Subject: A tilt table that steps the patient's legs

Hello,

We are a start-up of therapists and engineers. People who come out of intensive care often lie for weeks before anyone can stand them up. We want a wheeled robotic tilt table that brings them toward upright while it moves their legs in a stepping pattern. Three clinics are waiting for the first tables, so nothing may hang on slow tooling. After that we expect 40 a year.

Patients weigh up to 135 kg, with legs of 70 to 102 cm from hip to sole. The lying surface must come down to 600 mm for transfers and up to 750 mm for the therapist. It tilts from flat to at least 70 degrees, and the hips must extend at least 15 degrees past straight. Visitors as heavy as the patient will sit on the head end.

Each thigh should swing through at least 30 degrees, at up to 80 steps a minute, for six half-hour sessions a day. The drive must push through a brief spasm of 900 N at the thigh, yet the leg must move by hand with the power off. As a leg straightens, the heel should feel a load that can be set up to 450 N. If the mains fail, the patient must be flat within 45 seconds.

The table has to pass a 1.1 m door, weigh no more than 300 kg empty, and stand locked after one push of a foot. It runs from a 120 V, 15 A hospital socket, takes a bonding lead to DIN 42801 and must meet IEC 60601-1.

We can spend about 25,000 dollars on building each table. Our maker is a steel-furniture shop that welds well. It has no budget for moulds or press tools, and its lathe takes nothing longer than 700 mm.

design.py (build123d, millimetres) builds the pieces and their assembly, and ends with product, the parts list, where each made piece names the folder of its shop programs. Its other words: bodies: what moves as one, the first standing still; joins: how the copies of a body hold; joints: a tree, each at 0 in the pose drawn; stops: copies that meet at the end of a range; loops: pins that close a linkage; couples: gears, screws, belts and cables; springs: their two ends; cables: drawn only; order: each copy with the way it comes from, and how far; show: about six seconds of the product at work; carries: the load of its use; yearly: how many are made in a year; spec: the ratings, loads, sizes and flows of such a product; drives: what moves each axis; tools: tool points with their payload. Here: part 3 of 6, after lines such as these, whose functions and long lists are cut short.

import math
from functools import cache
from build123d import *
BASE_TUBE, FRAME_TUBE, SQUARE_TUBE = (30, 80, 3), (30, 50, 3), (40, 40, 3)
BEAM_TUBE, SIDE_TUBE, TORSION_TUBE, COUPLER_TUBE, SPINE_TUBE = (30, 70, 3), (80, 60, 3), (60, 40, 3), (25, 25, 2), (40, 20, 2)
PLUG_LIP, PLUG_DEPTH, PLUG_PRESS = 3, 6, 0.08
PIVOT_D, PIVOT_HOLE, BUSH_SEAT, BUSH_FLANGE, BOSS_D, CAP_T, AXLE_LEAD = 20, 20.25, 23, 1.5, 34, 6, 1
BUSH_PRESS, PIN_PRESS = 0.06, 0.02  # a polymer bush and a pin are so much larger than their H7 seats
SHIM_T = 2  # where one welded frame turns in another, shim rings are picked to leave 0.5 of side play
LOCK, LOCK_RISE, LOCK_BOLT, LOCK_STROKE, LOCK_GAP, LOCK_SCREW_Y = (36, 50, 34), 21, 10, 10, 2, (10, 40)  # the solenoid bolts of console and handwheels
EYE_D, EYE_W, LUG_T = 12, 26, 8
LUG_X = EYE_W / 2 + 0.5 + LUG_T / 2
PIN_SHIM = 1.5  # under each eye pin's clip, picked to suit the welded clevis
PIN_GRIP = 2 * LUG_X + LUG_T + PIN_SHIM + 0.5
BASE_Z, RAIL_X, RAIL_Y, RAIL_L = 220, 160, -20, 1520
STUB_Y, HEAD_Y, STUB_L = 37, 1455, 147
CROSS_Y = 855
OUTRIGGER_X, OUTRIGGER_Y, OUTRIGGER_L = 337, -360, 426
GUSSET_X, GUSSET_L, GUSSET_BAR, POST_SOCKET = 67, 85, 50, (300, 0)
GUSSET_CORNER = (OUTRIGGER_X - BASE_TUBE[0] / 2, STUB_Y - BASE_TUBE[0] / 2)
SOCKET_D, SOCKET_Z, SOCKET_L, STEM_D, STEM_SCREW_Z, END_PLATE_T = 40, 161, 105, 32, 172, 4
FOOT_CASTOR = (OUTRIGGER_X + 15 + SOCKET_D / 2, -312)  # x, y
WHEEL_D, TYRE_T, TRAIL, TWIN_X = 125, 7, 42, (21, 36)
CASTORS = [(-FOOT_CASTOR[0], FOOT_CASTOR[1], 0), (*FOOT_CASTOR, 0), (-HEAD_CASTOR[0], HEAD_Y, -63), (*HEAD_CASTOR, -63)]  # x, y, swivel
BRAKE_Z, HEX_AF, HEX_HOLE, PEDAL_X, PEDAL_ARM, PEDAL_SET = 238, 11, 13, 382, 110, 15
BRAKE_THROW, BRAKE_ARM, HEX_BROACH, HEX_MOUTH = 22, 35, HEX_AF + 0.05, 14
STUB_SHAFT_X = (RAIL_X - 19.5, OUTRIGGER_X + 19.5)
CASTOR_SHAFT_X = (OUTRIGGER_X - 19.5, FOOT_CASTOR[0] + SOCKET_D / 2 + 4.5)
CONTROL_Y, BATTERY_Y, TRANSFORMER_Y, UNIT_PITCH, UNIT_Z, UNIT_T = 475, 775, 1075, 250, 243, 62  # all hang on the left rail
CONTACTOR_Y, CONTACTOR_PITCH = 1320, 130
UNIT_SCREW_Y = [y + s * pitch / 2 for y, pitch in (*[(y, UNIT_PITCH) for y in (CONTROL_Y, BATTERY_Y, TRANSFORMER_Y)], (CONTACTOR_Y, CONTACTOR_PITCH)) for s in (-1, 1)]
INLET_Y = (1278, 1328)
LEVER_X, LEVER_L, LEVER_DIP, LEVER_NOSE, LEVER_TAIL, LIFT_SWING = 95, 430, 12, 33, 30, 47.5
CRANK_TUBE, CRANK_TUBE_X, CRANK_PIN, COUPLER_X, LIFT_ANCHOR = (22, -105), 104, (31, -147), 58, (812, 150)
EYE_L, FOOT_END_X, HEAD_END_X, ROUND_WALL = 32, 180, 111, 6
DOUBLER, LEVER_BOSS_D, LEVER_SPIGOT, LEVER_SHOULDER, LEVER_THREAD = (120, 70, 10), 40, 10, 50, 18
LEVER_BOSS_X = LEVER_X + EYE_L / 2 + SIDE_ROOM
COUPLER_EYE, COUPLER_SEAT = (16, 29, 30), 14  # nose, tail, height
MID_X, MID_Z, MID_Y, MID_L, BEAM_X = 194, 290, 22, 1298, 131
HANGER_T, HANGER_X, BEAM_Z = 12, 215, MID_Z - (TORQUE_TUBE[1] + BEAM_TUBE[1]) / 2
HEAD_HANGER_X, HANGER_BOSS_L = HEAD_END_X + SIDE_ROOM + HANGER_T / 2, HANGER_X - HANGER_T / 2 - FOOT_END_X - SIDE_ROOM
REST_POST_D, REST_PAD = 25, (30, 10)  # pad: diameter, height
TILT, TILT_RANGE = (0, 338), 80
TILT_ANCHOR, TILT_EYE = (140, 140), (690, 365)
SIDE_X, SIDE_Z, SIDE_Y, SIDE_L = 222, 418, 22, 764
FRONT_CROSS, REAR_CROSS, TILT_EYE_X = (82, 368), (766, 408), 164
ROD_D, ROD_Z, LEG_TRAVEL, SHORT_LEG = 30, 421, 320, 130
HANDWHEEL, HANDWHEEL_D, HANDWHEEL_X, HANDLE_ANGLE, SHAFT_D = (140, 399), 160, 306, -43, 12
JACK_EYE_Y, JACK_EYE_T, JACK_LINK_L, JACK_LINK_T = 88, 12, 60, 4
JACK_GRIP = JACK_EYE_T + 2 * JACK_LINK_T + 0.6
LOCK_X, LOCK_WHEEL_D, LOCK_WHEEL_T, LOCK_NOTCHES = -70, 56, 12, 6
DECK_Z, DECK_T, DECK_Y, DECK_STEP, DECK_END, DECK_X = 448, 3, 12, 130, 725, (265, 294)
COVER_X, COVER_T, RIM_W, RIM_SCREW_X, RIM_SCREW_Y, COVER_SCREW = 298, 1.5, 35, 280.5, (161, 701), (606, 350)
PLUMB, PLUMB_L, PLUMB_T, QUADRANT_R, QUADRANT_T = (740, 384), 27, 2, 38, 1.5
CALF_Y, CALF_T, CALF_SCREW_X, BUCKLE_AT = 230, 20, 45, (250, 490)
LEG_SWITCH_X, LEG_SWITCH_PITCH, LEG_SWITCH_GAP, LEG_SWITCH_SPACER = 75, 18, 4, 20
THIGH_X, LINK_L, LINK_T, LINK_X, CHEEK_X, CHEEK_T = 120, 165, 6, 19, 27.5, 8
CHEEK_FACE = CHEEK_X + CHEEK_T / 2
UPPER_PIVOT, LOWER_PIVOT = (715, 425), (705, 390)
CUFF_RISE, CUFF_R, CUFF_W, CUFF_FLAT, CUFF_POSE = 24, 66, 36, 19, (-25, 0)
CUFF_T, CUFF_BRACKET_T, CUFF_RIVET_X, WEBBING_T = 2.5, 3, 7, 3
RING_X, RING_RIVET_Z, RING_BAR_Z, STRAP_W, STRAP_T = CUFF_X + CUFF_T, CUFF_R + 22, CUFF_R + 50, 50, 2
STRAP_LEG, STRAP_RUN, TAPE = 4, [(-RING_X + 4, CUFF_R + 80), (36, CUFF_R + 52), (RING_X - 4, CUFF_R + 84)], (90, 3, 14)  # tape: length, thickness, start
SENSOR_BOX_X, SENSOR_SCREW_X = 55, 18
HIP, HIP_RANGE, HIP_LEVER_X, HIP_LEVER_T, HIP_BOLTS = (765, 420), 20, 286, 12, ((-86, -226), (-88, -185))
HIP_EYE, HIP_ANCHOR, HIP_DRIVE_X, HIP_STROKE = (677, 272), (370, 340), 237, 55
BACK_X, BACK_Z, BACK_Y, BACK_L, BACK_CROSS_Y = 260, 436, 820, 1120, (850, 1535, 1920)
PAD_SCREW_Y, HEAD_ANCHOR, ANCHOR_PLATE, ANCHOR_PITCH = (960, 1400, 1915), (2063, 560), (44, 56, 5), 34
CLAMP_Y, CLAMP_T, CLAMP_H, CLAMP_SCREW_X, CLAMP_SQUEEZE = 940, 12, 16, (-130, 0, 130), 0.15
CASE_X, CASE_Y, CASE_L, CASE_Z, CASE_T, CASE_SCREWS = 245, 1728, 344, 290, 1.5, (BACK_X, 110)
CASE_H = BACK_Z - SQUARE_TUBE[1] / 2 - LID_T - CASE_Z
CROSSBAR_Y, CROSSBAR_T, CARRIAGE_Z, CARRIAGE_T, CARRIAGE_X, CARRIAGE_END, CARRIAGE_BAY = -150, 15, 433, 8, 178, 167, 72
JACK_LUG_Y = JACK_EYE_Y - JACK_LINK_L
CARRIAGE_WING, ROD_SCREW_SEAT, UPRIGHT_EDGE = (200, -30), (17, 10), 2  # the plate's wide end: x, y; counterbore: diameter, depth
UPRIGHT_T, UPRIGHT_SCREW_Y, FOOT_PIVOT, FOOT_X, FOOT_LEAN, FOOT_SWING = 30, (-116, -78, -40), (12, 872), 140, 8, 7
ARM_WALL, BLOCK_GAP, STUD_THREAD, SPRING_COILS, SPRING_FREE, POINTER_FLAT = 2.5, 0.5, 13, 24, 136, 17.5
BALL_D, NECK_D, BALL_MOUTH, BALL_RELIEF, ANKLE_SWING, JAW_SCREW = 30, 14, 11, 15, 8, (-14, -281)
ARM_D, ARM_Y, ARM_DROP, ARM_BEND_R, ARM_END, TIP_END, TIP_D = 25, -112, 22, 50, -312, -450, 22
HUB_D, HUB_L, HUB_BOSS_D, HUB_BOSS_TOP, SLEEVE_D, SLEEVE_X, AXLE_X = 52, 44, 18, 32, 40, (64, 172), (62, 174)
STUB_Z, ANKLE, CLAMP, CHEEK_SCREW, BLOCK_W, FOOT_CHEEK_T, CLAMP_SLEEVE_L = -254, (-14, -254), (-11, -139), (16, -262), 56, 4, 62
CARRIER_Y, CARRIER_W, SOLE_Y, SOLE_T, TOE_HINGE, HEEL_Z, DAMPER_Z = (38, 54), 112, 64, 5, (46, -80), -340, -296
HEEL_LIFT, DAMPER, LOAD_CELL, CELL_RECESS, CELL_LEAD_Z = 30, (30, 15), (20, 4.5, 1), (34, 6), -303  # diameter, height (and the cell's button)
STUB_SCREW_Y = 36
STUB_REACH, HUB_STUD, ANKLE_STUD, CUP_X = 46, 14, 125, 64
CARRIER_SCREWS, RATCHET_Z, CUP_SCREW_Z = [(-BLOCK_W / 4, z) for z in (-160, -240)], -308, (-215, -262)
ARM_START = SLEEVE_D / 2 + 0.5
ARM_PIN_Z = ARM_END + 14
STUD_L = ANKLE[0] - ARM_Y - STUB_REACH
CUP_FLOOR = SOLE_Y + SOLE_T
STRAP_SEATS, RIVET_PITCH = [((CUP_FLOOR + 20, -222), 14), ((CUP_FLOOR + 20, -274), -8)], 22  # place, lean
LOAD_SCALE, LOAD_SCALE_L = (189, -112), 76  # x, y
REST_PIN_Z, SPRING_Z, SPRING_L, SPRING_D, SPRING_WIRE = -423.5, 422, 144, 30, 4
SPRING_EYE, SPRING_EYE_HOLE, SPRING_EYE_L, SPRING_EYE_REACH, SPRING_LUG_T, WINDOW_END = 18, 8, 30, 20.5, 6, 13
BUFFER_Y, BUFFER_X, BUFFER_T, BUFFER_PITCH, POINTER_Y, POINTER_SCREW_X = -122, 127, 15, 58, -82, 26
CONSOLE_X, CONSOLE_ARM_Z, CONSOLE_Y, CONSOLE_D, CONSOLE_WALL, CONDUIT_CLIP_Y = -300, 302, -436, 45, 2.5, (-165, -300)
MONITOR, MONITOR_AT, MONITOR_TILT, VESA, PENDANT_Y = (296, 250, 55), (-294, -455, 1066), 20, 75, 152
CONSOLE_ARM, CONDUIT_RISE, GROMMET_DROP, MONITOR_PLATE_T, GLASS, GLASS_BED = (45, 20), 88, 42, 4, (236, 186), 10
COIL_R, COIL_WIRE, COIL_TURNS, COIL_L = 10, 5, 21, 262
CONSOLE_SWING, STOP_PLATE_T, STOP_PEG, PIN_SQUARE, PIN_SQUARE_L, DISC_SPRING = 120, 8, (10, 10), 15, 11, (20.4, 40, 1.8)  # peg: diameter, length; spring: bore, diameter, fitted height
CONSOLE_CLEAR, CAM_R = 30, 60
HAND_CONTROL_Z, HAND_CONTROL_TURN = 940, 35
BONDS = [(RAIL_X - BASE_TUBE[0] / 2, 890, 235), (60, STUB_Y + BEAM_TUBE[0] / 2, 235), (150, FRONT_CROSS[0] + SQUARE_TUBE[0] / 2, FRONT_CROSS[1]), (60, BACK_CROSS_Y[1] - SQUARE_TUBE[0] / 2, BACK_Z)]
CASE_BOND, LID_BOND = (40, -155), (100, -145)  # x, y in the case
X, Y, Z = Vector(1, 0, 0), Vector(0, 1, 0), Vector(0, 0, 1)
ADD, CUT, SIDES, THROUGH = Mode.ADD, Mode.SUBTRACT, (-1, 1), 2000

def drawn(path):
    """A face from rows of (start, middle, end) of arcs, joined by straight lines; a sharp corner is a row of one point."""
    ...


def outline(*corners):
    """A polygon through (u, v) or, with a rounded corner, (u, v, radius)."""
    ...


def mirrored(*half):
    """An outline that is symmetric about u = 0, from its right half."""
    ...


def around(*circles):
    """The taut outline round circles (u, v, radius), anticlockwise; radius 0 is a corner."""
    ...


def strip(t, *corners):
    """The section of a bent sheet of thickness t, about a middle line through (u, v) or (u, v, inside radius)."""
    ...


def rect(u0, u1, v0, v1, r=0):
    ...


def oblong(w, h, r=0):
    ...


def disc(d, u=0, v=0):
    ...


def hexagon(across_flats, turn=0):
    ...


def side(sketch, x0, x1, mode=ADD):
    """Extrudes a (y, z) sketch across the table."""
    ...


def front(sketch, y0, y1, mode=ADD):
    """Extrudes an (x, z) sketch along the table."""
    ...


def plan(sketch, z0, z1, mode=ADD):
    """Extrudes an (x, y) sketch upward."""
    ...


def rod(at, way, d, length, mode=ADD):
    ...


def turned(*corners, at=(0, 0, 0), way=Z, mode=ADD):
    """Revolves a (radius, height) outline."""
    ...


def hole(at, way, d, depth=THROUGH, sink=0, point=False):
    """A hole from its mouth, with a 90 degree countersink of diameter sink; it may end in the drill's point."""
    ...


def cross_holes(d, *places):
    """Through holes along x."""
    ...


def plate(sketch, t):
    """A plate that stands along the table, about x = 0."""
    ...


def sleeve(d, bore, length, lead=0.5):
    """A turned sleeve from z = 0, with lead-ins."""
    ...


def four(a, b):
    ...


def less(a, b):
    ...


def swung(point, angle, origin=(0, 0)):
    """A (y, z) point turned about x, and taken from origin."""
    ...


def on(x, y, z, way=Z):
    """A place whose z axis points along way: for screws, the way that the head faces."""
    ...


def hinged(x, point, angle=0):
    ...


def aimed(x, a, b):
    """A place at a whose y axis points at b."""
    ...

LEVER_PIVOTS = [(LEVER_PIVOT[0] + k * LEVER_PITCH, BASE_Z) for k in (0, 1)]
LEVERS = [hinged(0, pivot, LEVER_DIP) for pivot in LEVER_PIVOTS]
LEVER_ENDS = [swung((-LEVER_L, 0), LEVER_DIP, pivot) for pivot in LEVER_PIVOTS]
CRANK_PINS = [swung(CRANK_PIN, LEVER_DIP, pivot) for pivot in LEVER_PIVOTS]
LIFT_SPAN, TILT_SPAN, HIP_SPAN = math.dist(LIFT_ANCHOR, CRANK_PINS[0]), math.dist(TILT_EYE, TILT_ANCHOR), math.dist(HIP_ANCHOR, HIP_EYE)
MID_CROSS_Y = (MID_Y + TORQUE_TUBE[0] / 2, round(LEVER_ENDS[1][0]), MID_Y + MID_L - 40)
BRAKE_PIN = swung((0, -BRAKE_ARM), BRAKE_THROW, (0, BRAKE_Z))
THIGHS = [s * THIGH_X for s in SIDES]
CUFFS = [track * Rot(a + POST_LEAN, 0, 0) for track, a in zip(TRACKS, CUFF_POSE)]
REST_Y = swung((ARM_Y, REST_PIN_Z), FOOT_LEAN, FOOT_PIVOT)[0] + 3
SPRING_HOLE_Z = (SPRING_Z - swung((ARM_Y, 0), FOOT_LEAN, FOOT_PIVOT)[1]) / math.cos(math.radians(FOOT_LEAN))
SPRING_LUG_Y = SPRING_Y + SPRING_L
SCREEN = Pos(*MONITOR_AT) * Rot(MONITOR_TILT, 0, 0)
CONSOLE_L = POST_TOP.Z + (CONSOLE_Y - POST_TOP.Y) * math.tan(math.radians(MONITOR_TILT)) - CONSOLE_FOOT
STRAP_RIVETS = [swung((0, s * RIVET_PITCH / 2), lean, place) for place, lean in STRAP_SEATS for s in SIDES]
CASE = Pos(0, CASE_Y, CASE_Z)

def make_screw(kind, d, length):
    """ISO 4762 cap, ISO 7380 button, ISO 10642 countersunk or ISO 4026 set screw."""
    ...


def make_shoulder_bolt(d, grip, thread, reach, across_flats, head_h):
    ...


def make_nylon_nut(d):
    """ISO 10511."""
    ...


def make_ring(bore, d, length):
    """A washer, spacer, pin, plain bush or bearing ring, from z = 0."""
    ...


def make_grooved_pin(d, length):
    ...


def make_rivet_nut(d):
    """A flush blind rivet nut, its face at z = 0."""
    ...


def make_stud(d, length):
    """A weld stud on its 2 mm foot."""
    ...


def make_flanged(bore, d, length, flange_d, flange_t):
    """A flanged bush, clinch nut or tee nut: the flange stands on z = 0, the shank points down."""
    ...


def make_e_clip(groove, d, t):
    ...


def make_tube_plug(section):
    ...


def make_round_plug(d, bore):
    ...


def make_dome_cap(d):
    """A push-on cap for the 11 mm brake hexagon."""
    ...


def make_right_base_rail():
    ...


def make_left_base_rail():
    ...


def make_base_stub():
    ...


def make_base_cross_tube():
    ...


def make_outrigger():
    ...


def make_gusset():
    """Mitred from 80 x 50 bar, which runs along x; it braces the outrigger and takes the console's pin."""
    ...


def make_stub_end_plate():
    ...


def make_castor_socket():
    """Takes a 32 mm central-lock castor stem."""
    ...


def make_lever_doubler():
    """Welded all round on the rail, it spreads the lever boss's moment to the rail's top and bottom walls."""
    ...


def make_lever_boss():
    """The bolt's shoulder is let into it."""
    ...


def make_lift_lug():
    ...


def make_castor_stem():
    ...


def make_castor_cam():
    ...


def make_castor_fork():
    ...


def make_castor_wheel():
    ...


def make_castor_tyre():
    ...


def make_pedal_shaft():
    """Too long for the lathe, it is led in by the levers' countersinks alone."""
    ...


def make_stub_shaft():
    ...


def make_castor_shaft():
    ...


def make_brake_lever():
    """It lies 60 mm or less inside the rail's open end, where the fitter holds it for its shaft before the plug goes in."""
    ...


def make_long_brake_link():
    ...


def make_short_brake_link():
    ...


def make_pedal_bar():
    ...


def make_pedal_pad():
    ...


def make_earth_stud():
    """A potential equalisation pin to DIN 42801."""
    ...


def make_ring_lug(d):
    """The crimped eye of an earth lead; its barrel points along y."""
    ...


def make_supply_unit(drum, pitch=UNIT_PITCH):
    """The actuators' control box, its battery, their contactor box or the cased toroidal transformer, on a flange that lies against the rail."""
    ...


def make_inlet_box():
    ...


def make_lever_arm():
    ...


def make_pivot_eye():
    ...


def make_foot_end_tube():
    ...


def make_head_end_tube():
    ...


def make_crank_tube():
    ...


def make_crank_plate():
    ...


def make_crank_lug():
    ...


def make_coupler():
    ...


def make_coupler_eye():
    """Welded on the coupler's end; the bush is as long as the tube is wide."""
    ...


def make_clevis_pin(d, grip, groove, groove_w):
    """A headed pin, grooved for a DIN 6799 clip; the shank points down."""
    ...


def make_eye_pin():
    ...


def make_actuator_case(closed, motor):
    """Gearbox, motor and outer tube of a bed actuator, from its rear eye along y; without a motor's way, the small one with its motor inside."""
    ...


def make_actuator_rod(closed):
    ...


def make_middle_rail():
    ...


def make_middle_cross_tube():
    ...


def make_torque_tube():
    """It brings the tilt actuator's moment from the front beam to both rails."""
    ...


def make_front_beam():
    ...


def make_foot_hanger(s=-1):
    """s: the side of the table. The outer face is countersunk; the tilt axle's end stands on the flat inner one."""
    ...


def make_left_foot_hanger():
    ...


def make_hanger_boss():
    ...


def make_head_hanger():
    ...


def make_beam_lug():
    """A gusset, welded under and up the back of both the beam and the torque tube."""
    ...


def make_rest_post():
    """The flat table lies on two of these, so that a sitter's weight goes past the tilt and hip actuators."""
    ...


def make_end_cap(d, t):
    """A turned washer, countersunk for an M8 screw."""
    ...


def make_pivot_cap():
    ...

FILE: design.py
def make_carriage_plate():
    """It is welded to the crossbar right out to the rods, which take the standing patient's moment."""
    with BuildPart() as part:
        plan(mirrored((CARRIAGE_WING[0], CROSSBAR_Y + CROSSBAR_T), (*CARRIAGE_WING, 20), (CARRIAGE_X, SIDE_Y - 8, 20), (CARRIAGE_X, CARRIAGE_END, 14), (52, CARRIAGE_END, 14), (52, CARRIAGE_BAY, 8), (16, CARRIAGE_BAY, 4), (16, JACK_LUG_Y + 16, 4)), 0, CARRIAGE_T)
        for s in SIDES:
            plan(Pos(s * FOOT_X, 0) * mirrored((28, BUFFER_Y + 10, 8), (28, REST_Y, 1), (17.5, REST_Y), (17.5, SPRING_LUG_Y + WINDOW_END, 2)), 0, CARRIAGE_T, CUT)
            for k in SIDES:
                hole((s * BUFFER_X + k * BUFFER_PITCH / 2, BUFFER_Y - 2, 0), Z, 6)
        for y in UPRIGHT_SCREW_Y:
            hole((0, y, 0), Z, 11)
    return part.part


def make_spring_lug():
    """Welded in the end of the plate's window; the spring's hook hangs in its eye."""
    r, eye, under = SPRING_EYE / 2, SPRING_EYE_HOLE / 2, CARRIAGE_Z - SPRING_Z
    with BuildPart() as part:
        plate(outline((eye - r, -r, r), (22, -r, 8), (33, under), (WINDOW_END, under), (WINDOW_END, under + CARRIAGE_T), (8, under + CARRIAGE_T), (8, r, 2), (eye - r, r, r)), SPRING_LUG_T)
        hole((SPRING_LUG_T / 2, eye, 0), -X, SPRING_EYE_HOLE, sink=SPRING_EYE_HOLE + 2)
    return part.part


def make_jack_lug():
    top = CARRIAGE_Z - ROD_Z
    with BuildPart() as part:
        plate(around((0, 0, 10), (14, top, 0), (-45, top, 0)), JACK_EYE_T)
        cross_holes(10.1, (0, 0))
    return part.part


def make_jack_link():
    """Two of these, pinned at both ends, let the carriage rise and sink on its rods: the jack's screw is only pulled."""
    with BuildPart() as part:
        plate(around((0, 0, 9), (JACK_LINK_L, 0, 9)), JACK_LINK_T)
        cross_holes(10, (0, 0), (JACK_LINK_L, 0))
    return part.part


def make_jack_pin():
    return make_clevis_pin(10, JACK_GRIP, 8, 1.05)


def make_upright():
    base, nose = CARRIAGE_Z + CARRIAGE_T - FOOT_PIVOT[1], CROSSBAR_Y - FOOT_PIVOT[0] - 0.5
    top, tail = base + 0.5, DECK_Y - 3 - FOOT_PIVOT[0]
    with BuildPart() as part:
        plate(outline((32, 32, 32), (-52, 32, 100), (-132, -60, 150), (nose - 32, base + 50, 300), (nose - 32, base - 24, 12), (nose, base - 24, 4), (nose, top + 6, 6), (nose + CROSSBAR_T + 1, top + 6, 6), (nose + CROSSBAR_T + 1, base), (tail, base),
                      (tail, base + 6, 3), (-32, base + 6, 22), (-16, -52, 30), (32, -26, 30)), UPRIGHT_T)
        fillet(part.edges().group_by(Axis.X)[0] + part.edges().group_by(Axis.X)[-1], UPRIGHT_EDGE)
        cross_holes(32, (0, 0))
        cross_holes(8, (-50, -38))
        hole((0, 0, 32), -Z, 8, 32)
        for y in UPRIGHT_SCREW_Y:
            hole((0, y - FOOT_PIVOT[0], base), Z, 10, 30)
    return part.part


def make_foot_pivot_axle():
    (body, end), r, journal = AXLE_X, 15.98, PIVOT_D / 2 - 0.02
    with BuildPart() as part:
        half = [(r, body - 1), (r - 1, body), (journal, body), (journal, end - 1), (journal - 1, end), (0, end)]
        turned(*[(a, -b) for a, b in reversed(half)], *half)
        for s in SIDES:
            hole((0, 0, s * end), Z * -s, 8, 22)
        hole((0, r, 0), -Y, 8, 3, point=True)  # seat of the set screw
    return part.part


def make_arm_sleeve():
    with BuildPart() as part:
        sleeve(SLEEVE_D - 0.06, BUSH_SEAT, SLEEVE_X[1] - SLEEVE_X[0])
    return part.part


def make_arm_cap():
    return make_end_cap(48, 8)


def make_arm_hub():
    with BuildPart() as part:
        sleeve(HUB_D, SLEEVE_D, HUB_L)
        hole((*swung((-HUB_D / 2, 0), ARM_DROP), HUB_L / 2), Vector(*swung((1, 0), ARM_DROP)), ARM_D, HUB_D / 2)
        hole((0, HUB_D / 2, HUB_L / 2), -Y, HUB_BOSS_D, HUB_D / 2)
    return part.part


def make_hub_boss():
    """Takes the thread of the lever that clamps the hub on its sleeve."""
    with BuildPart() as part:
        sleeve(HUB_BOSS_D - 0.1, 8, HUB_BOSS_TOP - ARM_START)
    return part.part


def make_foot_arm():
    start, corner = swung((-ARM_START, 0), ARM_DROP), (ARM_Y, ARM_Y * math.tan(math.radians(ARM_DROP)))
    with BuildPart() as part:
        with BuildLine(Plane.YZ) as path:
            FilletPolyline(start, corner, (ARM_Y, ARM_END), radius=ARM_BEND_R)
        with BuildSketch(Plane((0, ARM_Y, ARM_END), z_dir=Z)):
            Circle(ARM_D / 2)
            Circle(ARM_D / 2 - ARM_WALL, mode=CUT)
        sweep(path=path.line)
        cross_holes(5, (ARM_Y, ARM_PIN_Z))
    return part.part


def make_arm_tip():
    r, length = TIP_D / 2, ARM_END - TIP_END
    with BuildPart() as part:
        turned((0, -length), (r - 3, -length), (r, 3 - length), (r, 0), (9.9, 0), (9.9, 29), (8.9, 30), (0, 30))
        cross_holes(5, (0, ARM_PIN_Z - ARM_END))
        cross_holes(6, (0, REST_PIN_Z - ARM_END))
        way = Vector(0, *swung((1, 0), -FOOT_LEAN))
        hole(Vector(0, 0, SPRING_HOLE_Z - ARM_END) - way * 13, way, 8)
    return part.part


def make_arm_stub():
    """Coped to the arm; the ankle stud screws into it."""
    with BuildPart() as part:
        rod((0, 6, 0), Y, 22, STUB_REACH - 6)
        rod((0, 0, -20), Z, ARM_D, 40, CUT)
        hole((0, STUB_REACH, 0), -Y, 12, 26)
        hole((0, STUB_REACH, 0), -Y, 12.5, 4)  # room for the run-out of the stud's thread
        hole((-11, STUB_SCREW_Y, 0), X, 4, 7)
    return part.part


def make_ankle_stud():
    """A ball stud: the footplate is set on it in all three turns."""
    with BuildPart() as part:
        turned((0, -16), (5, -16), (6, -15), (6, 0), (11, 0), (11, 8), (NECK_D / 2, 13), (NECK_D / 2, STUD_L), (0, STUD_L))
        with Locations((0, 0, STUD_L)):
            Sphere(BALL_D / 2)
    return part.part


def clamp_half(s, face):
    """The body of one half of the ankle clamp, on side s, with its half of the ball's seat."""
    side(outline((-40, -296, 6), (face, -296, 2), (face, -116, 2), (-40, -116, 20)), *sorted((s * BLOCK_GAP, s * BLOCK_W / 2)))
    with Locations((0, *ANKLE)):
        Sphere(BALL_D / 2, rotation=(0, 90, 0), mode=CUT)
    hole((0, *ANKLE), X * s, 16, BALL_RELIEF, point=True)  # the ball bears on the rim of its seat only
    side(outline((-41, STUB_Z - BALL_MOUTH), (ANKLE[0] - 6, STUB_Z - BALL_MOUTH, 5), (ANKLE[0] - 6, STUB_Z + BALL_MOUTH, 5), (-41, STUB_Z + BALL_MOUTH)), -BALL_MOUTH, BALL_MOUTH, CUT)
    cross_holes(8.5, CLAMP)
    hole((s * BLOCK_W / 2, *CHEEK_SCREW), X * -s, 5, 14)


def make_foot_block():
    """The half of the ankle clamp that carries the footplate."""
    with BuildPart() as part:
        clamp_half(-1, CARRIER_Y[0])
        cross_holes(8, JAW_SCREW)
        for x, z in CARRIER_SCREWS:
            hole((x, CARRIER_Y[0], z), -Y, 8, 20)
    return part.part


def make_foot_jaw():
    """The loose half: it rocks under the head of the jaw screw, so the lever squeezes the ball with five times its own force."""
    with BuildPart() as part:
        clamp_half(1, CARRIER_Y[0] - 1)
        cross_holes(8.5, JAW_SCREW)
        hole((BLOCK_W / 2, *JAW_SCREW), -X, 14, 8.5)
    return part.part


def make_clamp_sleeve():
    with BuildPart() as part:
        sleeve(13, 8.5, CLAMP_SLEEVE_L)
    return part.part


def make_foot_cheek():
    """Covers the jaw screw, leaving a way for its key, and keeps the lever's nut from turning."""
    with BuildPart() as part:
        plate(outline((-27, -292, 3), (27, -292, 3), (27, -126, 3), (-27, -126, 10)), FOOT_CHEEK_T)
        side(Pos(*CLAMP) * hexagon(13.4), -FOOT_CHEEK_T, FOOT_CHEEK_T, CUT)
        cross_holes(7.5, JAW_SCREW)
        cross_holes(5.5, CHEEK_SCREW)
    return part.part


def make_foot_carrier():
    """The tongue above the toe hinge stops the sole when the heel has lifted; the load cell lies in a pocket under the heel."""
    half, (back, face), (y, z), lift = CARRIER_W / 2, CARRIER_Y, TOE_HINGE, math.radians(HEEL_LIFT)
    tongue = z + (SOLE_Y - y - (face - y) * math.cos(lift)) / math.sin(lift)
    with BuildPart() as part:
        front(mirrored((half, -322, 6), (half, z + 12, 6), (32, z + 12, 8), (20, tongue, 4)), back, face)
        for x, v in CARRIER_SCREWS:
            hole((x, face, v), -Y, 9, sink=18)
        hole((0, face, DAMPER_Z), -Y, *CELL_RECESS)
        hole((0, face, DAMPER_Z), -Y, LOAD_CELL[0] + 0.2, CELL_RECESS[1] + LOAD_CELL[1])
        hole((0, face, CELL_LEAD_Z), -Y, 4)
        for s in SIDES:
            for v in (z, RATCHET_Z):
                hole((s * half, y, v), X * -s, 6, 16)
    return part.part


def make_sole():
    x, y, (ear, z) = CARRIER_W / 2 + 0.5 + SOLE_T / 2, SOLE_Y + SOLE_T / 2, TOE_HINGE
    relief = x - 2.5 * SOLE_T
    with BuildPart() as part:
        front(mirrored((CUP_X, HEEL_Z, 45), (CUP_X, z - 45, 60), (CUP_X - 6, z - 18, 2), (relief, z - 18, 1), (relief, z + 18, 6), (22, -47, 50)), SOLE_Y, SOLE_Y + SOLE_T)
        plan(strip(SOLE_T, (-x, ear - 11), (-x, y, 1.5 * SOLE_T), (x, y, 1.5 * SOLE_T), (x, ear - 11)), z - 12, z + 12)
        cross_holes(8.2, TOE_HINGE)
        hole((0, SOLE_Y + SOLE_T, DAMPER_Z), -Y, 6.6, SOLE_T)
        for v in CUP_SCREW_Z:
            hole((0, SOLE_Y + SOLE_T, v), -Y, 4, SOLE_T)
    return part.part


def make_heel_damper():
    """A rubber buffer between two steel plates, from the sole down: an M6 thread in the first, and the second rests on the load cell."""
    r, h = DAMPER[0] / 2, DAMPER[1]
    with BuildPart() as part:
        turned((0, -h), (r, -h), (r, 2 - h), (r - 2, -h / 2, 6), (r, -2), (r, 0), (0, 0))
        hole((0, 0, 0), -Z, 6, 8)
    return part.part


def make_load_cell():
    d, h, button = LOAD_CELL
    with BuildPart() as part:
        turned((0, -h), (d / 2, -h), (d / 2, 0), (2, 0), (2, button), (0, button))
    return part.part


def make_heel_cup():
    with BuildPart() as part:
        front(mirrored((CUP_X, HEEL_Z - 2, 48), (CUP_X, -165)), CUP_FLOOR, CUP_FLOOR + 62)
        front(mirrored((CUP_X - 3, HEEL_Z + 1, 45), (CUP_X - 3, -160)), CUP_FLOOR + 4, CUP_FLOOR + 62, CUT)
        side(outline((CUP_FLOOR, -165), (CUP_FLOOR + 8, -165), (CUP_FLOOR + 62, -255, 40), (CUP_FLOOR + 56, HEEL_Z - 2), (CUP_FLOOR, HEEL_Z - 2)), -CUP_X, CUP_X, Mode.INTERSECT)
        hole((0, CUP_FLOOR + 4, DAMPER_Z), -Y, 6.6, sink=13.5)
        for z in CUP_SCREW_Z:
            hole((0, CUP_FLOOR + 4, z), -Y, 4.5, sink=9)
        cross_holes(4.2, *STRAP_RIVETS)
    return part.part


def make_half_strap(s, height):
    """Webbing that rises from side s of the heel cup and laps its mate on the instep with hook and loop."""
    x = CUP_X + WEBBING_T / 2
    with BuildPart() as part:
        plan(strip(WEBBING_T, *[(s * x, -12), (s * x, height, 36), (-s * 26, height)][::s]), -22, 22)
        cross_holes(4.2, *[(0, k * RIVET_PITCH / 2) for k in SIDES])
    return part.part


def make_foot_strap():
    return make_half_strap(1, 80)


def make_foot_tab():
    return make_half_strap(-1, 80 - WEBBING_T)


def make_ratchet_strap():
    """A ladder strap in its ratchet buckle, which sets how far the heel may lift; the tail points away from the sole."""
    with BuildPart() as part:
        side(rect(-12, 12, -12, 12, 4), 0, 9)
        side(rect(-112, -10, -9, 9, 4), 2, 4.5)  # its slack end, on the heel cup, is left off
        for k in range(18):
            side(rect(-106 + 5 * k, -104 + 5 * k, -7, 7), 3.5, 4.5, CUT)
        cross_holes(6.4, (0, 0))
    return part.part


def make_load_spring():
    """A tension spring with a full loop at each end; its length is taken inside the loops."""
    with BuildPart() as part:
        turned((SPRING_D / 2 - SPRING_WIRE, 0), (SPRING_D / 2, 0), (SPRING_D / 2, SPRING_L), (SPRING_D / 2 - SPRING_WIRE, SPRING_L))
    return part.part


def make_spring_eye():
    """A DIN 444 eye bolt, from the middle of its eye."""
    with BuildPart() as part:
        turned((0, -SPRING_EYE_L), (3.2, -SPRING_EYE_L), (4, 0.8 - SPRING_EYE_L), (4, 0), (0, 0), way=Y)
        plate(disc(SPRING_EYE), 9)
        cross_holes(SPRING_EYE_HOLE, (0, 0))
    return part.part


def make_arm_buffer():
    with BuildPart() as part:
        plan(rect(-39, 39, -15, 16, 2), 0, BUFFER_T)
        for s in SIDES:
            hole((s * BUFFER_PITCH / 2, -2, 0), Z, 6.6)
    return part.part


def make_load_pointer():
    """A slit collar on the guide rod that marks how far the arm is to swing."""
    with BuildPart() as part:
        front(disc(ROD_D + 12), -22, 22)
        front(rect(-ROD_D, ROD_D, -ROD_D, -POINTER_FLAT), -22, 22, CUT)  # clears the lift's foot pivot at full tilt
        front(rect(0, POINTER_SCREW_X + 5, -6, 6, 2), -6, 6)
        front(outline((-46, 21.5), (-21, 21.5), (-17, 8), (6, 18), (0, 26), (-46, 26)), -18, 18)
        hole((0, -22, 0), Y, ROD_D)
        front(rect(0, ROD_D + 5, -1, 1), -22, 22, CUT)
        hole((POINTER_SCREW_X, 0, 6), -Z, 4.5, 12)
        hole((LOAD_SCALE[0] - SIDE_X, 0, 26), -Z, 14, 4.5)
    return part.part


# Console


def make_console_arm():
    w, h = CONSOLE_ARM
    with BuildPart() as part:
        plan(rect(-w / 2, w / 2, CONSOLE_Y - 26, 22, 4), 0, h)
        for y in CONDUIT_CLIP_Y:
            hole((0, y, h), -Z, 5, 14)
    return part.part


def make_console_pin():
    foot, top = -BASE_TUBE[1] - 2 * BUSH_FLANGE - STOP_PLATE_T - DISC_SPRING[2], CONSOLE_ARM_Z - BASE_Z - BASE_TUBE[1] / 2 - BUSH_FLANGE
    with BuildPart() as part:
        turned((0, foot), (9.48, foot), (9.98, foot + 0.5), (9.98, 0), (17, 0), (17, top), (0, top))
        for turn in range(0, 360, 90):  # a square drives the stop plate
            plan(Rot(0, 0, turn) * rect(PIN_SQUARE / 2, PIVOT_D, -PIVOT_D, PIVOT_D), foot, foot + PIN_SQUARE_L, CUT)
        hole((0, 0, foot), Z, 8, 22)
    return part.part

def make_console_stop():
    """A disc spring presses it on the lower bush, for 10 N m of friction; its two horns meet a peg under the outrigger, and the console's bolt falls in behind its cam."""
    reach, near = OUTRIGGER_X - POST_SOCKET[0] + 6, STOP_PEG[0] / 2
    with BuildPart() as part:
        plan(disc(DISC_SPRING[1] + 4), -STOP_PLATE_T, 0)
        for s, angle in ((1, 0), (-1, CONSOLE_SWING)):
            plan(outline(*[(*swung((u, s * v), angle), r) for u, v, r in ((0, near, 0), (0, near + 16, 0), (-reach, near + 16, 6), (-reach, near, 1))][::s]), -STOP_PLATE_T, 0)
        locked, flank = 90 + CONSOLE_CLEAR, -LOCK_BOLT / 2 - 0.2
        rim = [swung((CAM_R, 0), 75), swung((CAM_R, 0), 95), swung((math.sqrt(CAM_R ** 2 - flank ** 2), flank), locked)]
        plan(drawn([(Vector(*swung((0, flank), locked)),), tuple(Vector(*p) for p in rim)]), -STOP_PLATE_T, 0)
        plan(oblong(PIN_SQUARE + 0.2, PIN_SQUARE + 0.2), -STOP_PLATE_T, 0, CUT)
    return part.part


def make_stop_peg():
    with BuildPart() as part:
        rod((0, 0, 0), -Z, *STOP_PEG)
    return part.part


def make_console_post():
    r = CONSOLE_D / 2
    with BuildPart() as part:
        turned((r - CONSOLE_WALL, 0), (r, 0), (r, CONSOLE_L + 20), (r - CONSOLE_WALL, CONSOLE_L + 20))
        split(bisect_by=Plane(hinged(0, (0, CONSOLE_L), MONITOR_TILT)), keep=Keep.BOTTOM)
        hole((0, r, CONDUIT_RISE), -Y, 24, r)
        hole((-r, 0, CONDUIT_RISE), X, 8, r)
        hole((0, -r, CONSOLE_L - GROMMET_DROP), Y, 24, r)
    return part.part


def make_monitor_plate():
    """VESA 75, with a tongue that holds the stop pendant."""
    with BuildPart() as part:
        plan(mirrored((50, -50, 8), (50, 50, 8), (32, 70, 20), (32, PENDANT_Y + 28, 10)), -MONITOR_PLATE_T, 0)
        plan(rect(-21, 21, PENDANT_Y - 18, PENDANT_Y + 18, 8), -MONITOR_PLATE_T, 0, CUT)
        for x, y in four(VESA / 2, VESA / 2):
            hole((x, y, 0), -Z, 4.5)
    return part.part


def make_monitor():
    w, h, depth = MONITOR
    with BuildPart() as part:
        for inset, z, r in ((0, -9, 12), (3, -30, 14), (14, -depth, 16)):
            with BuildSketch(Plane.XY.offset(z)):
                RectangleRounded(w - 2 * inset, h - 2 * inset, r)
        loft()
        plan(oblong(w, h, 12), -9, 0)
        fillet(part.edges().group_by(Axis.Z)[-1], 6)
        plan(oblong(w + 2, h + 2, 12) - oblong(w - 2, h - 2, 11), -9.5, -8.5, CUT)  # the seam of bezel and back
        plan(oblong(*GLASS), -GLASS_BED, 0, CUT)
        with Locations((0, 0, 0)):
            extrude(Plane.XY * oblong(GLASS[0] + 10, GLASS[1] + 10), -5, taper=45, mode=CUT)
        plan(rect(-85, 85, -h / 2, -h / 2 + 42, 4), -depth, -depth + 20, CUT)  # socket bay
        for x, y in four(VESA / 2, VESA / 2):
            hole((x, y, -depth), Z, 4, 10)
    return part.part


def make_monitor_glass():
    with BuildPart() as part:
        plan(oblong(GLASS[0] - 3, GLASS[1] - 3), 1 - GLASS_BED, -5.5)
    return part.part


def make_monitor_gasket():
    with BuildPart() as part:
        plan(oblong(*GLASS), -GLASS_BED, -5.5)
        plan(oblong(GLASS[0] - 3.6, GLASS[1] - 3.6), 1.2 - GLASS_BED, 0, CUT)  # the glass squeezes it by a sixth
        plan(oblong(GLASS[0] - 15, GLASS[1] - 15), -GLASS_BED, 0, CUT)
    return part.part


def make_stop_pendant():
    with BuildPart() as part:
        plan(oblong(41, 35, 8), -75, 0)
        plan(oblong(46, 42, 10), 0, 46)
        fillet(part.edges().group_by(Axis.Z)[-1] + part.edges().group_by(Axis.Z)[0], 5)
    return part.part


def make_stop_collar():
    with BuildPart() as part:
        turned((0, 0), (17, 0), (17, 8), (12, 15), (0, 15))
    return part.part


def make_stop_button():
    with BuildPart() as part:
        turned((0, 0), (9, 0), (9, 5), (14, 6), (14, 14, 3), (0, 16))
    return part.part


def make_coiled_lead():
    with BuildPart() as part:
        with BuildLine():
            path = Helix(COIL_L / COIL_TURNS, COIL_L, COIL_R)
        with BuildSketch(Plane(path @ 0, z_dir=path % 0)):
            Circle(COIL_WIRE / 2)
        sweep(is_frenet=True)
    return part.part


def make_hand_control():
    """Six buttons for height, tilt and hip, and one that lays the table flat, each with two contacts; it hangs by its spring clip on the console post."""
    r = CONSOLE_D / 2
    with BuildPart() as part:
        plan(rect(r + 3, r + 27, -22, 22, 6), -80, 40)
        plan(outline((-6, -r - 2), (r + 4, -r - 2, r - 4), (r + 4, r + 2, r - 4), (-6, r + 2)), -8, 8)
        plan(around((0, 0, r), (-r, 0, r)), -8, 8, CUT)
        for y, z in [(0, -62), *[(10 * s, 18 - 26 * k) for s in SIDES for k in range(3)]]:
            rod((r + 27, y, z), X, 11, 1)
    return part.part


def make_mains_plug():
    """A hospital-grade NEMA 5-15P plug, hanging from its cord."""
    with BuildPart() as part:
        turned((0, 0), (8, 0), (9, -6), (18, -8, 2), (18, -26), (17, -27), (18, -28), (18, -46, 2), (0, -46))
        for s in SIDES:
            plan(rect(s * 6.4 - 0.75, s * 6.4 + 0.75, -6, 0), -62, -46)
        rod((0, 9, -46), -Z, 4.8, 20)
    return part.part


def make_conduit_clip():
    with BuildPart() as part:
        front(rect(-17, 17, 0, 36, 3), -10, 10)
        front(around((0, 22, 11.5), (0, 44, 9.5)), -10, 10, CUT)
        hole((0, 0, 0), Z, 5.5)
        hole((0, 0, 5), Z, 10)
    return part.part


# Placing

def both(x, y, z):
    return [Pos(s * x, y, z) for s in SIDES]


def outward(x, y, z):
    """A right and a left place whose z axes point away from the table's middle."""
    return [on(s * x, y, z, X * s) for s in SIDES]


def inward(x, y, z):
    return [on(s * x, y, z, X * -s) for s in SIDES]


def within(frames, places):
    """Each place in each frame, frame by frame."""
    return [frame * place for frame in frames for place in places]


def at(places, piece):
    return [place * piece for place in places]


BRAKE_SHAFTS = [hinged(0, (y, BRAKE_Z), BRAKE_THROW) for y in (HEAD_Y, STUB_Y, FOOT_CASTOR[1])]
FORKS = [Pos(x, y, 0) * Rot(0, 0, swivel) for x, y, swivel in CASTORS]
WHEELS = within(FORKS, [Pos(0, TRAIL, WHEEL_D / 2)])
LINK_PLATES, CHEEKS = both(LINK_X, 0, 0), [Pos(x, 0, 0) for x in THIGHS]
LIFT_DRIVE, TILT_DRIVE = aimed(0, LIFT_ANCHOR, CRANK_PINS[0]), aimed(0, TILT_EYE, TILT_ANCHOR)
HIP_DRIVES = [aimed(s * HIP_DRIVE_X, HIP_ANCHOR, HIP_EYE) for s in SIDES]
EYE_PINS = [(0, LIFT_ANCHOR, -1), (0, CRANK_PINS[0], -1), (COUPLER_X, CRANK_PINS[0], 1), (COUPLER_X, CRANK_PINS[1], 1), (0, TILT_ANCHOR, -1), (0, TILT_EYE, -1), *[(s * HIP_DRIVE_X, HIP_ANCHOR, s) for s in SIDES]]  # x, place, side of the head
RODS = [Pos(s * SIDE_X, CROSSBAR_Y + CROSSBAR_T, ROD_Z) * Rot(0, s * 40, 0) for s in SIDES]
STRAPS = [hinged(0, *seat) for seat in STRAP_SEATS]
BUFFER_SCREWS = within(both(BUFFER_X, BUFFER_Y - 2, CARRIAGE_Z + CARRIAGE_T + BUFFER_T), both(BUFFER_PITCH / 2, 0, 0))
DECK_TOP, BASE_TOP, RAIL_FACE = DECK_Z + DECK_T, BASE_Z + BASE_TUBE[1] / 2, RAIL_X + BASE_TUBE[0] / 2
SENSOR_BOXES = both(SENSOR_BOX_X, REAR_CROSS[0], REAR_CROSS[1] - SQUARE_TUBE[1] / 2)
LEG_SWITCH = Pos(LEG_SWITCH_X, FRONT_CROSS[0] - SQUARE_TUBE[0] / 2, FRONT_CROSS[1])
HAND_CONTROL = Pos(CONSOLE_X, CONSOLE_Y, HAND_CONTROL_Z) * Rot(0, 0, HAND_CONTROL_TURN)
LOCKS = [Pos(CONSOLE_X, CAM_R + LOCK_GAP, BASE_Z - BASE_TUBE[1] / 2 - BUSH_FLANGE - STOP_PLATE_T / 2) * Rot(0, 180, 0), Pos(LOCK_X, HANDWHEEL[0] + LOCK_WHEEL_D / 2 + LOCK_GAP, HANDWHEEL[1])]
JACK_PINS = [(JACK_LUG_Y, ROD_Z), (JACK_EYE_Y, ROD_Z)]
PLUMB_STUD = on(-COVER_X - COVER_T, *PLUMB, -X)
RESTS = both(MID_X, MID_CROSS_Y[2], BACK_Z - SQUARE_TUBE[1] / 2 - REST_PAD[1])
HORN_BOLTS = [(HIP[0] + y, HIP[1] + z) for y, z in HIP_BOLTS]
CABLE_BAR = Pos(0, CLAMP_Y, BACK_Z - SQUARE_TUBE[1] / 2)
CONSOLE_STOP = Pos(CONSOLE_X, 0, BASE_Z - BASE_TUBE[1] / 2 - BUSH_FLANGE)
CONSOLE_CAP = CONSOLE_STOP * on(0, 0, -STOP_PLATE_T - DISC_SPRING[2], -Z)
PENDANT = SCREEN * Pos(0, PENDANT_Y, -MONITOR[2])
COIL = SCREEN * Pos(-44, COIL_L / 2, COIL_R + COIL_WIRE / 2) * Rot(0, 0, 6) * Rot(90, 0, 0)
BOND_STUDS = [on(*foot, way) * Rot(0, 0, turn) for foot, way, turn in zip(BONDS, (-X, Y, Y, -Y), (0, -90, 0, 180))]
LID_STUD = CASE * on(*LID_BOND, CASE_H, -Z) * Rot(0, 0, 90)
BOND_SEATS = within(BOND_STUDS, [Pos(0, 0, 2)]) + [CASE * Pos(*CASE_BOND, CASE_T) * Rot(0, 0, 90), LID_STUD * Pos(0, 0, 2)]
BUCKLES, ANCHOR = both(*BUCKLE_AT, DECK_TOP), on(0, *HEAD_ANCHOR, -Y)
HANDED = [Rot(0, 0, 90 - 90 * s) for s in SIDES]  # turns the right leg's copy round
POTS = [Pos(x, *LOWER_PIVOT) * turn * Pos(-CHEEK_FACE, 0, 0) for x, turn in zip(THIGHS, HANDED)]
BANDS = [cuff * Pos(0, 0, CUFF_RISE) * Rot(0, 0, 90 + 90 * s) for cuff, s in zip(CUFFS, SIDES)]
TAPE_SEAT = Pos(STRAP_RUN[0][0], 0, STRAP_RUN[0][1]) * Rot(0, -math.degrees(math.atan2(*reversed(less(STRAP_RUN[1], STRAP_RUN[0])))), 0) * Pos(TAPE[2], 0, STRAP_T / 2)


def gusset_place(s):
    """The same mitred bar serves both sides, turned over."""
    way = Vector(-s * GUSSET_X, GUSSET_L).normalized()
    return Plane((s * GUSSET_CORNER[0], GUSSET_CORNER[1] - GUSSET_L, BASE_Z), x_dir=way, z_dir=Z * -s).location


if __name__ == "__main__":
    pivot_bush, link_bush = make_flanged(20.1, BUSH_SEAT + BUSH_PRESS, 11, 30, BUSH_FLANGE), make_flanged(10.06, 12 + BUSH_PRESS, 7, 18, 1)
    cap_screw, pivot_cap, pivot_eye, eye_clip = make_screw("sunk", 8, 20), make_pivot_cap(), make_pivot_eye(), make_e_clip(9, 18.5, 1.1)
    m4_screw, shim, big_washer, supply_unit = make_screw("cap", 4, 16), make_ring(20.1, 28, SHIM_T), make_ring(6.4, 18, 1.6), make_supply_unit(False)
    assembly = Compound(children=[
        Pos(-RAIL_X, RAIL_Y, BASE_Z) * make_right_base_rail(),  # Right base rail-1
        Pos(RAIL_X, RAIL_Y, BASE_Z) * make_left_base_rail(),  # Left base rail-1
        *at([Pos(0, y, BASE_Z) for y in (CROSS_Y, HEAD_Y)], make_base_cross_tube()),  # Base cross tube
        *at([p for y in (STUB_Y, HEAD_Y) for p in both(RAIL_FACE + STUB_L / 2, y, BASE_Z)], make_base_stub()),  # Base stub
        *at(both(OUTRIGGER_X, OUTRIGGER_Y, BASE_Z), make_outrigger()),  # Outrigger
        *at([gusset_place(s) for s in SIDES], make_gusset()),  # Gusset
        *at(both(RAIL_FACE + STUB_L + END_PLATE_T / 2, HEAD_Y, BASE_Z), make_stub_end_plate()),  # Stub end plate
        *at([Pos(x, y, SOCKET_Z) for x, y, _ in CASTORS], make_castor_socket()),  # Castor socket
        *at([p for pivot in LEVER_PIVOTS for p in both(RAIL_X - 15 - DOUBLER[2] / 2, *pivot)], make_lever_doubler()),  # Lever doubler
        *at([p for pivot in LEVER_PIVOTS for p in inward(RAIL_X - 15, *pivot)], make_lever_boss()),  # Lever boss
        *at(both(LUG_X, *LIFT_ANCHOR), make_lift_lug()),  # Lift lug
        on(POST_SOCKET[0], STUB_Y + 15, BASE_Z + 25, Y) * make_earth_stud(),  # Earth stud-1
        *at([on(s * x, y, BASE_Z, way) for x, y, way in ((RAIL_X, RAIL_Y, -Y), (RAIL_X, RAIL_Y + RAIL_L, Y), (OUTRIGGER_X, OUTRIGGER_Y, -Y), (OUTRIGGER_X, OUTRIGGER_Y + OUTRIGGER_L, Y)) for s in SIDES], make_tube_plug(BASE_TUBE)),  # Base plug
        *at([on(s * POST_SOCKET[0], POST_SOCKET[1], BASE_Z + k * 40, Z * k) for s, k in ((-1, 1), (1, 1), (-1, -1))], pivot_bush),  # Gusset bush
        *at([Pos(x, y, 0) for x, y, _ in CASTORS], make_castor_stem()),  # Castor stem
        *at([hinged(x, (y, BRAKE_Z), BRAKE_THROW) for x, y, _ in CASTORS], make_castor_cam()),  # Castor cam
        *at(FORKS, make_castor_fork()),  # Castor fork
        *at(WHEELS, make_castor_wheel()),  # Castor wheel
        *at(within(WHEELS, outward(TWIN_X[0], 0, 0)), make_castor_tyre()),  # Castor tyre
        *at([on(x, y + s * SOCKET_D / 2, STEM_SCREW_Z, Y * s) for x, y, _ in CASTORS for s in SIDES], make_screw("cap", 6, 12)),  # Castor screw
        BRAKE_SHAFTS[0] * make_pedal_shaft(),  # Pedal shaft-1
        *at(within(BRAKE_SHAFTS[1:2], both(sum(STUB_SHAFT_X) / 2, 0, 0)), make_stub_shaft()),  # Stub shaft
        *at(within(BRAKE_SHAFTS[2:], both(sum(CASTOR_SHAFT_X) / 2, 0, 0)), make_castor_shaft()),  # Castor shaft
        *at([BRAKE_SHAFTS[k] * p for k, x in ((0, RAIL_X), (1, RAIL_X), (1, OUTRIGGER_X), (2, OUTRIGGER_X)) for p in both(x + 5.5, 0, 0)], make_brake_lever()),  # Brake lever
        *at([BRAKE_SHAFTS[k] * p for k, x in ((0, RAIL_X), (1, RAIL_X), (1, OUTRIGGER_X), (2, OUTRIGGER_X)) for p in inward(x + 10.5, 0, -BRAKE_ARM)], make_grooved_pin(6, 22)),  # Brake pin
        *at(both(RAIL_X - 6, STUB_Y + BRAKE_PIN[0], BRAKE_PIN[1]), make_long_brake_link()),  # Long brake link
        *at(both(OUTRIGGER_X - 6, FOOT_CASTOR[1] + BRAKE_PIN[0], BRAKE_PIN[1]), make_short_brake_link()),  # Short brake link
        *at([BRAKE_SHAFTS[k] * p for k, x in ((1, STUB_SHAFT_X[1]), (2, CASTOR_SHAFT_X[1])) for p in outward(x - 4, 0, 0)], make_dome_cap(24)),  # Dome cap
        *at([BRAKE_SHAFTS[k] * p for k, x in ((1, STUB_SHAFT_X[0]), (2, CASTOR_SHAFT_X[0])) for p in inward(x + 4, 0, 0)], make_dome_cap(17)),  # Small dome cap
        *at(within(BRAKE_SHAFTS[:1], inward(PEDAL_X - 3, 0, 0)), make_ring(13, 18, 12.5)),  # Pedal spacer
        *at([BRAKE_SHAFTS[0] * p * Rot(PEDAL_SET, 0, 0) for p in both(PEDAL_X, 0, 0)], make_pedal_bar()),  # Pedal bar
        *at([BRAKE_SHAFTS[0] * Rot(PEDAL_SET, 0, 0) * Pos(s * (PEDAL_X + 3), k * (PEDAL_ARM - 19), 2) * Rot(0, 0, 90 - 90 * s) for s in SIDES for k in SIDES], make_pedal_pad()),  # Pedal pad
        *at(within(BRAKE_SHAFTS[:1], outward(PEDAL_X + 3, 0, 0)), big_washer),  # Pedal washer
        *at(within(BRAKE_SHAFTS[:1], outward(PEDAL_X + 4.6, 0, 0)), make_screw("cap", 6, 12)),  # Pedal screw
        Pos(RAIL_FACE, TRANSFORMER_Y, UNIT_Z) * make_supply_unit(True),  # Transformer-1
        Pos(RAIL_FACE, CONTROL_Y, UNIT_Z) * supply_unit,  # Control box-1
        Pos(RAIL_FACE, BATTERY_Y, UNIT_Z) * supply_unit,  # Battery-1
        Pos(RAIL_FACE, CONTACTOR_Y, UNIT_Z) * make_supply_unit(False, CONTACTOR_PITCH),  # Contactor box-1
        *at([on(RAIL_FACE + 4, y, UNIT_Z, X) for y in UNIT_SCREW_Y], make_screw("button", 6, 20)),  # Supply screw
        *at([on(RAIL_FACE, y, UNIT_Z, X) for y in UNIT_SCREW_Y], make_rivet_nut(6)),  # Supply nut
        Pos(-RAIL_X, sum(INLET_Y) / 2, BASE_Z - 40) * make_inlet_box(),  # Inlet box-1
        *at([on(-RAIL_X, y, BASE_Z - 44, -Z) for y in INLET_Y], make_screw("cap", 5, 16)),  # Inlet screw
        *at([on(-RAIL_X, y, BASE_Z - 40, -Z) for y in INLET_Y], make_rivet_nut(5)),  # Inlet nut
        *at([*BOND_STUDS, LID_STUD], make_stud(6, 12)),  # Bonding stud
        CASE * Pos(*CASE_BOND, 0) * make_ring(0, 6, 12),  # Case stud-1
        *at(BOND_SEATS, make_ring(6.4, 11, 0.7)),  # Earth lock washer
        *at(within(BOND_SEATS, [Pos(0, 0, 0.7)]), make_ring_lug(6)),  # Bonding lug
        *at(within(BOND_SEATS, [Pos(0, 0, 1.5)]), make_nylon_nut(6)),  # Bonding nut

        *at(within(LEVERS, both(LEVER_X, 0, 0)), make_lever_arm()),  # Lever arm
        *at(within(LEVERS, outward(LEVER_X - EYE_L / 2, 0, 0)), pivot_eye),  # Lever eye
        LEVERS[0] * Pos(0, -LEVER_L, 0) * make_foot_end_tube(),  # Foot end tube-1
        LEVERS[1] * Pos(0, -LEVER_L, 0) * make_head_end_tube(),  # Head end tube-1
        *at(within(LEVERS, both(LEVER_X, 0, 0)), make_crank_plate()),  # Crank plate
        *at(within(LEVERS, [Pos(0, *CRANK_TUBE)]), make_crank_tube()),  # Crank tube
        *at(within(LEVERS, outward(CRANK_TUBE_X, *CRANK_TUBE)), make_round_plug(BOSS_D, BOSS_D - 2 * ROUND_WALL + PLUG_PRESS)),  # Crank cap
        *at([LEVERS[k] * Pos(x + s * LUG_X, *CRANK_TUBE) for k, x in ((0, 0), (0, COUPLER_X), (1, COUPLER_X)) for s in SIDES], make_crank_lug()),  # Crank lug
        *at(within(LEVERS, [on(s * LEVER_X, -LEVER_L - LEVER_NOSE, 0, -Y) for s in SIDES]), make_tube_plug(FRAME_TUBE)),  # Lever plug
        *at(within(LEVERS, outward(LEVER_X + EYE_L / 2, 0, 0) + inward(LEVER_X - EYE_L / 2, 0, 0)), pivot_bush),  # Lever bush
        *at([lever * p for lever, x in zip(LEVERS, (FOOT_END_X, HEAD_END_X)) for p in outward(x, -LEVER_L, 0)], pivot_bush),  # End tube bush
        *at([p for pivot in LEVER_PIVOTS for p in inward(LEVER_BOSS_X, *pivot)], shim),  # Lever shim
        *at([p for pivot in LEVER_PIVOTS for p in inward(LEVER_BOSS_X + LEVER_SPIGOT - LEVER_SHOULDER, *pivot)], make_shoulder_bolt(PIVOT_D - 0.02, LEVER_SHOULDER, 16, LEVER_THREAD, 30, 12)),  # Lever screw
        Pos(COUPLER_X, *CRANK_PINS[0]) * make_coupler(),  # Coupler-1
        *at([hinged(COUPLER_X, pin, 180 * k) for k, pin in enumerate(CRANK_PINS)], make_coupler_eye()),  # Coupler eye
        *at([on(COUPLER_X - COUPLER_TUBE[0] / 2, *pin, X) for pin in CRANK_PINS], make_ring(EYE_D + 0.02, COUPLER_SEAT + BUSH_PRESS, COUPLER_TUBE[0])),  # Coupler bush

        LIFT_DRIVE * make_actuator_case(LIFT_SPAN, X),  # Lift actuator-1
        LIFT_DRIVE * Pos(0, LIFT_SPAN, 0) * make_actuator_rod(LIFT_SPAN),  # Lift actuator rod-1
        TILT_DRIVE * make_actuator_case(TILT_SPAN, Z),  # Tilt actuator-1
        TILT_DRIVE * Pos(0, TILT_SPAN, 0) * make_actuator_rod(TILT_SPAN),  # Tilt actuator rod-1
        *at(HIP_DRIVES, make_actuator_case(HIP_SPAN - HIP_STROKE, None)),  # Hip actuator
        *at(within(HIP_DRIVES, [Pos(0, HIP_SPAN, 0)]), make_actuator_rod(HIP_SPAN - HIP_STROKE)),  # Hip actuator rod
        *at([on(x + s * (LUG_X + LUG_T / 2), *p, X * s) for x, p, s in EYE_PINS], make_eye_pin()),  # Eye pin
        *at([on(x - s * (LUG_X + LUG_T / 2), *p, X * -s) for x, p, s in EYE_PINS], make_ring(EYE_D + 0.1, 18, PIN_SHIM)),  # Eye shim
        *at([on(x + s * (LUG_X + LUG_T / 2 - PIN_GRIP - 0.02), *p, X * -s) for x, p, s in EYE_PINS], eye_clip),  # Eye clip

        *at(both(MID_X, MID_Y, MID_Z), make_middle_rail()),  # Middle rail
        Pos(0, MID_CROSS_Y[0], MID_Z) * make_torque_tube(),  # Torque tube-1
        *at([Pos(0, y, MID_Z) for y in MID_CROSS_Y[1:]], make_middle_cross_tube()),  # Middle cross tube
        Pos(0, STUB_Y, BEAM_Z) * make_front_beam(),  # Front beam-1
        *at(outward(BEAM_X, STUB_Y, BEAM_Z), make_tube_plug(BEAM_TUBE)),  # Beam plug
        Pos(-HANGER_X, *TILT) * make_foot_hanger(),  # Foot hanger-1
        Pos(HANGER_X, *TILT) * make_left_foot_hanger(),  # Left foot hanger-1
        *at([p for place in (TILT, LEVER_ENDS[0]) for p in inward(HANGER_X - HANGER_T / 2, *place)], make_hanger_boss()),  # Hanger boss
        *at(both(HEAD_HANGER_X, *LEVER_ENDS[1]), make_head_hanger()),  # Head hanger
        *at(both(LUG_X, *TILT_ANCHOR), make_beam_lug()),  # Beam lug
        *at(RESTS, make_rest_post()),  # Rest post
        *at(RESTS, make_flanged(0, 8, 10, *REST_PAD)),  # Rest pad
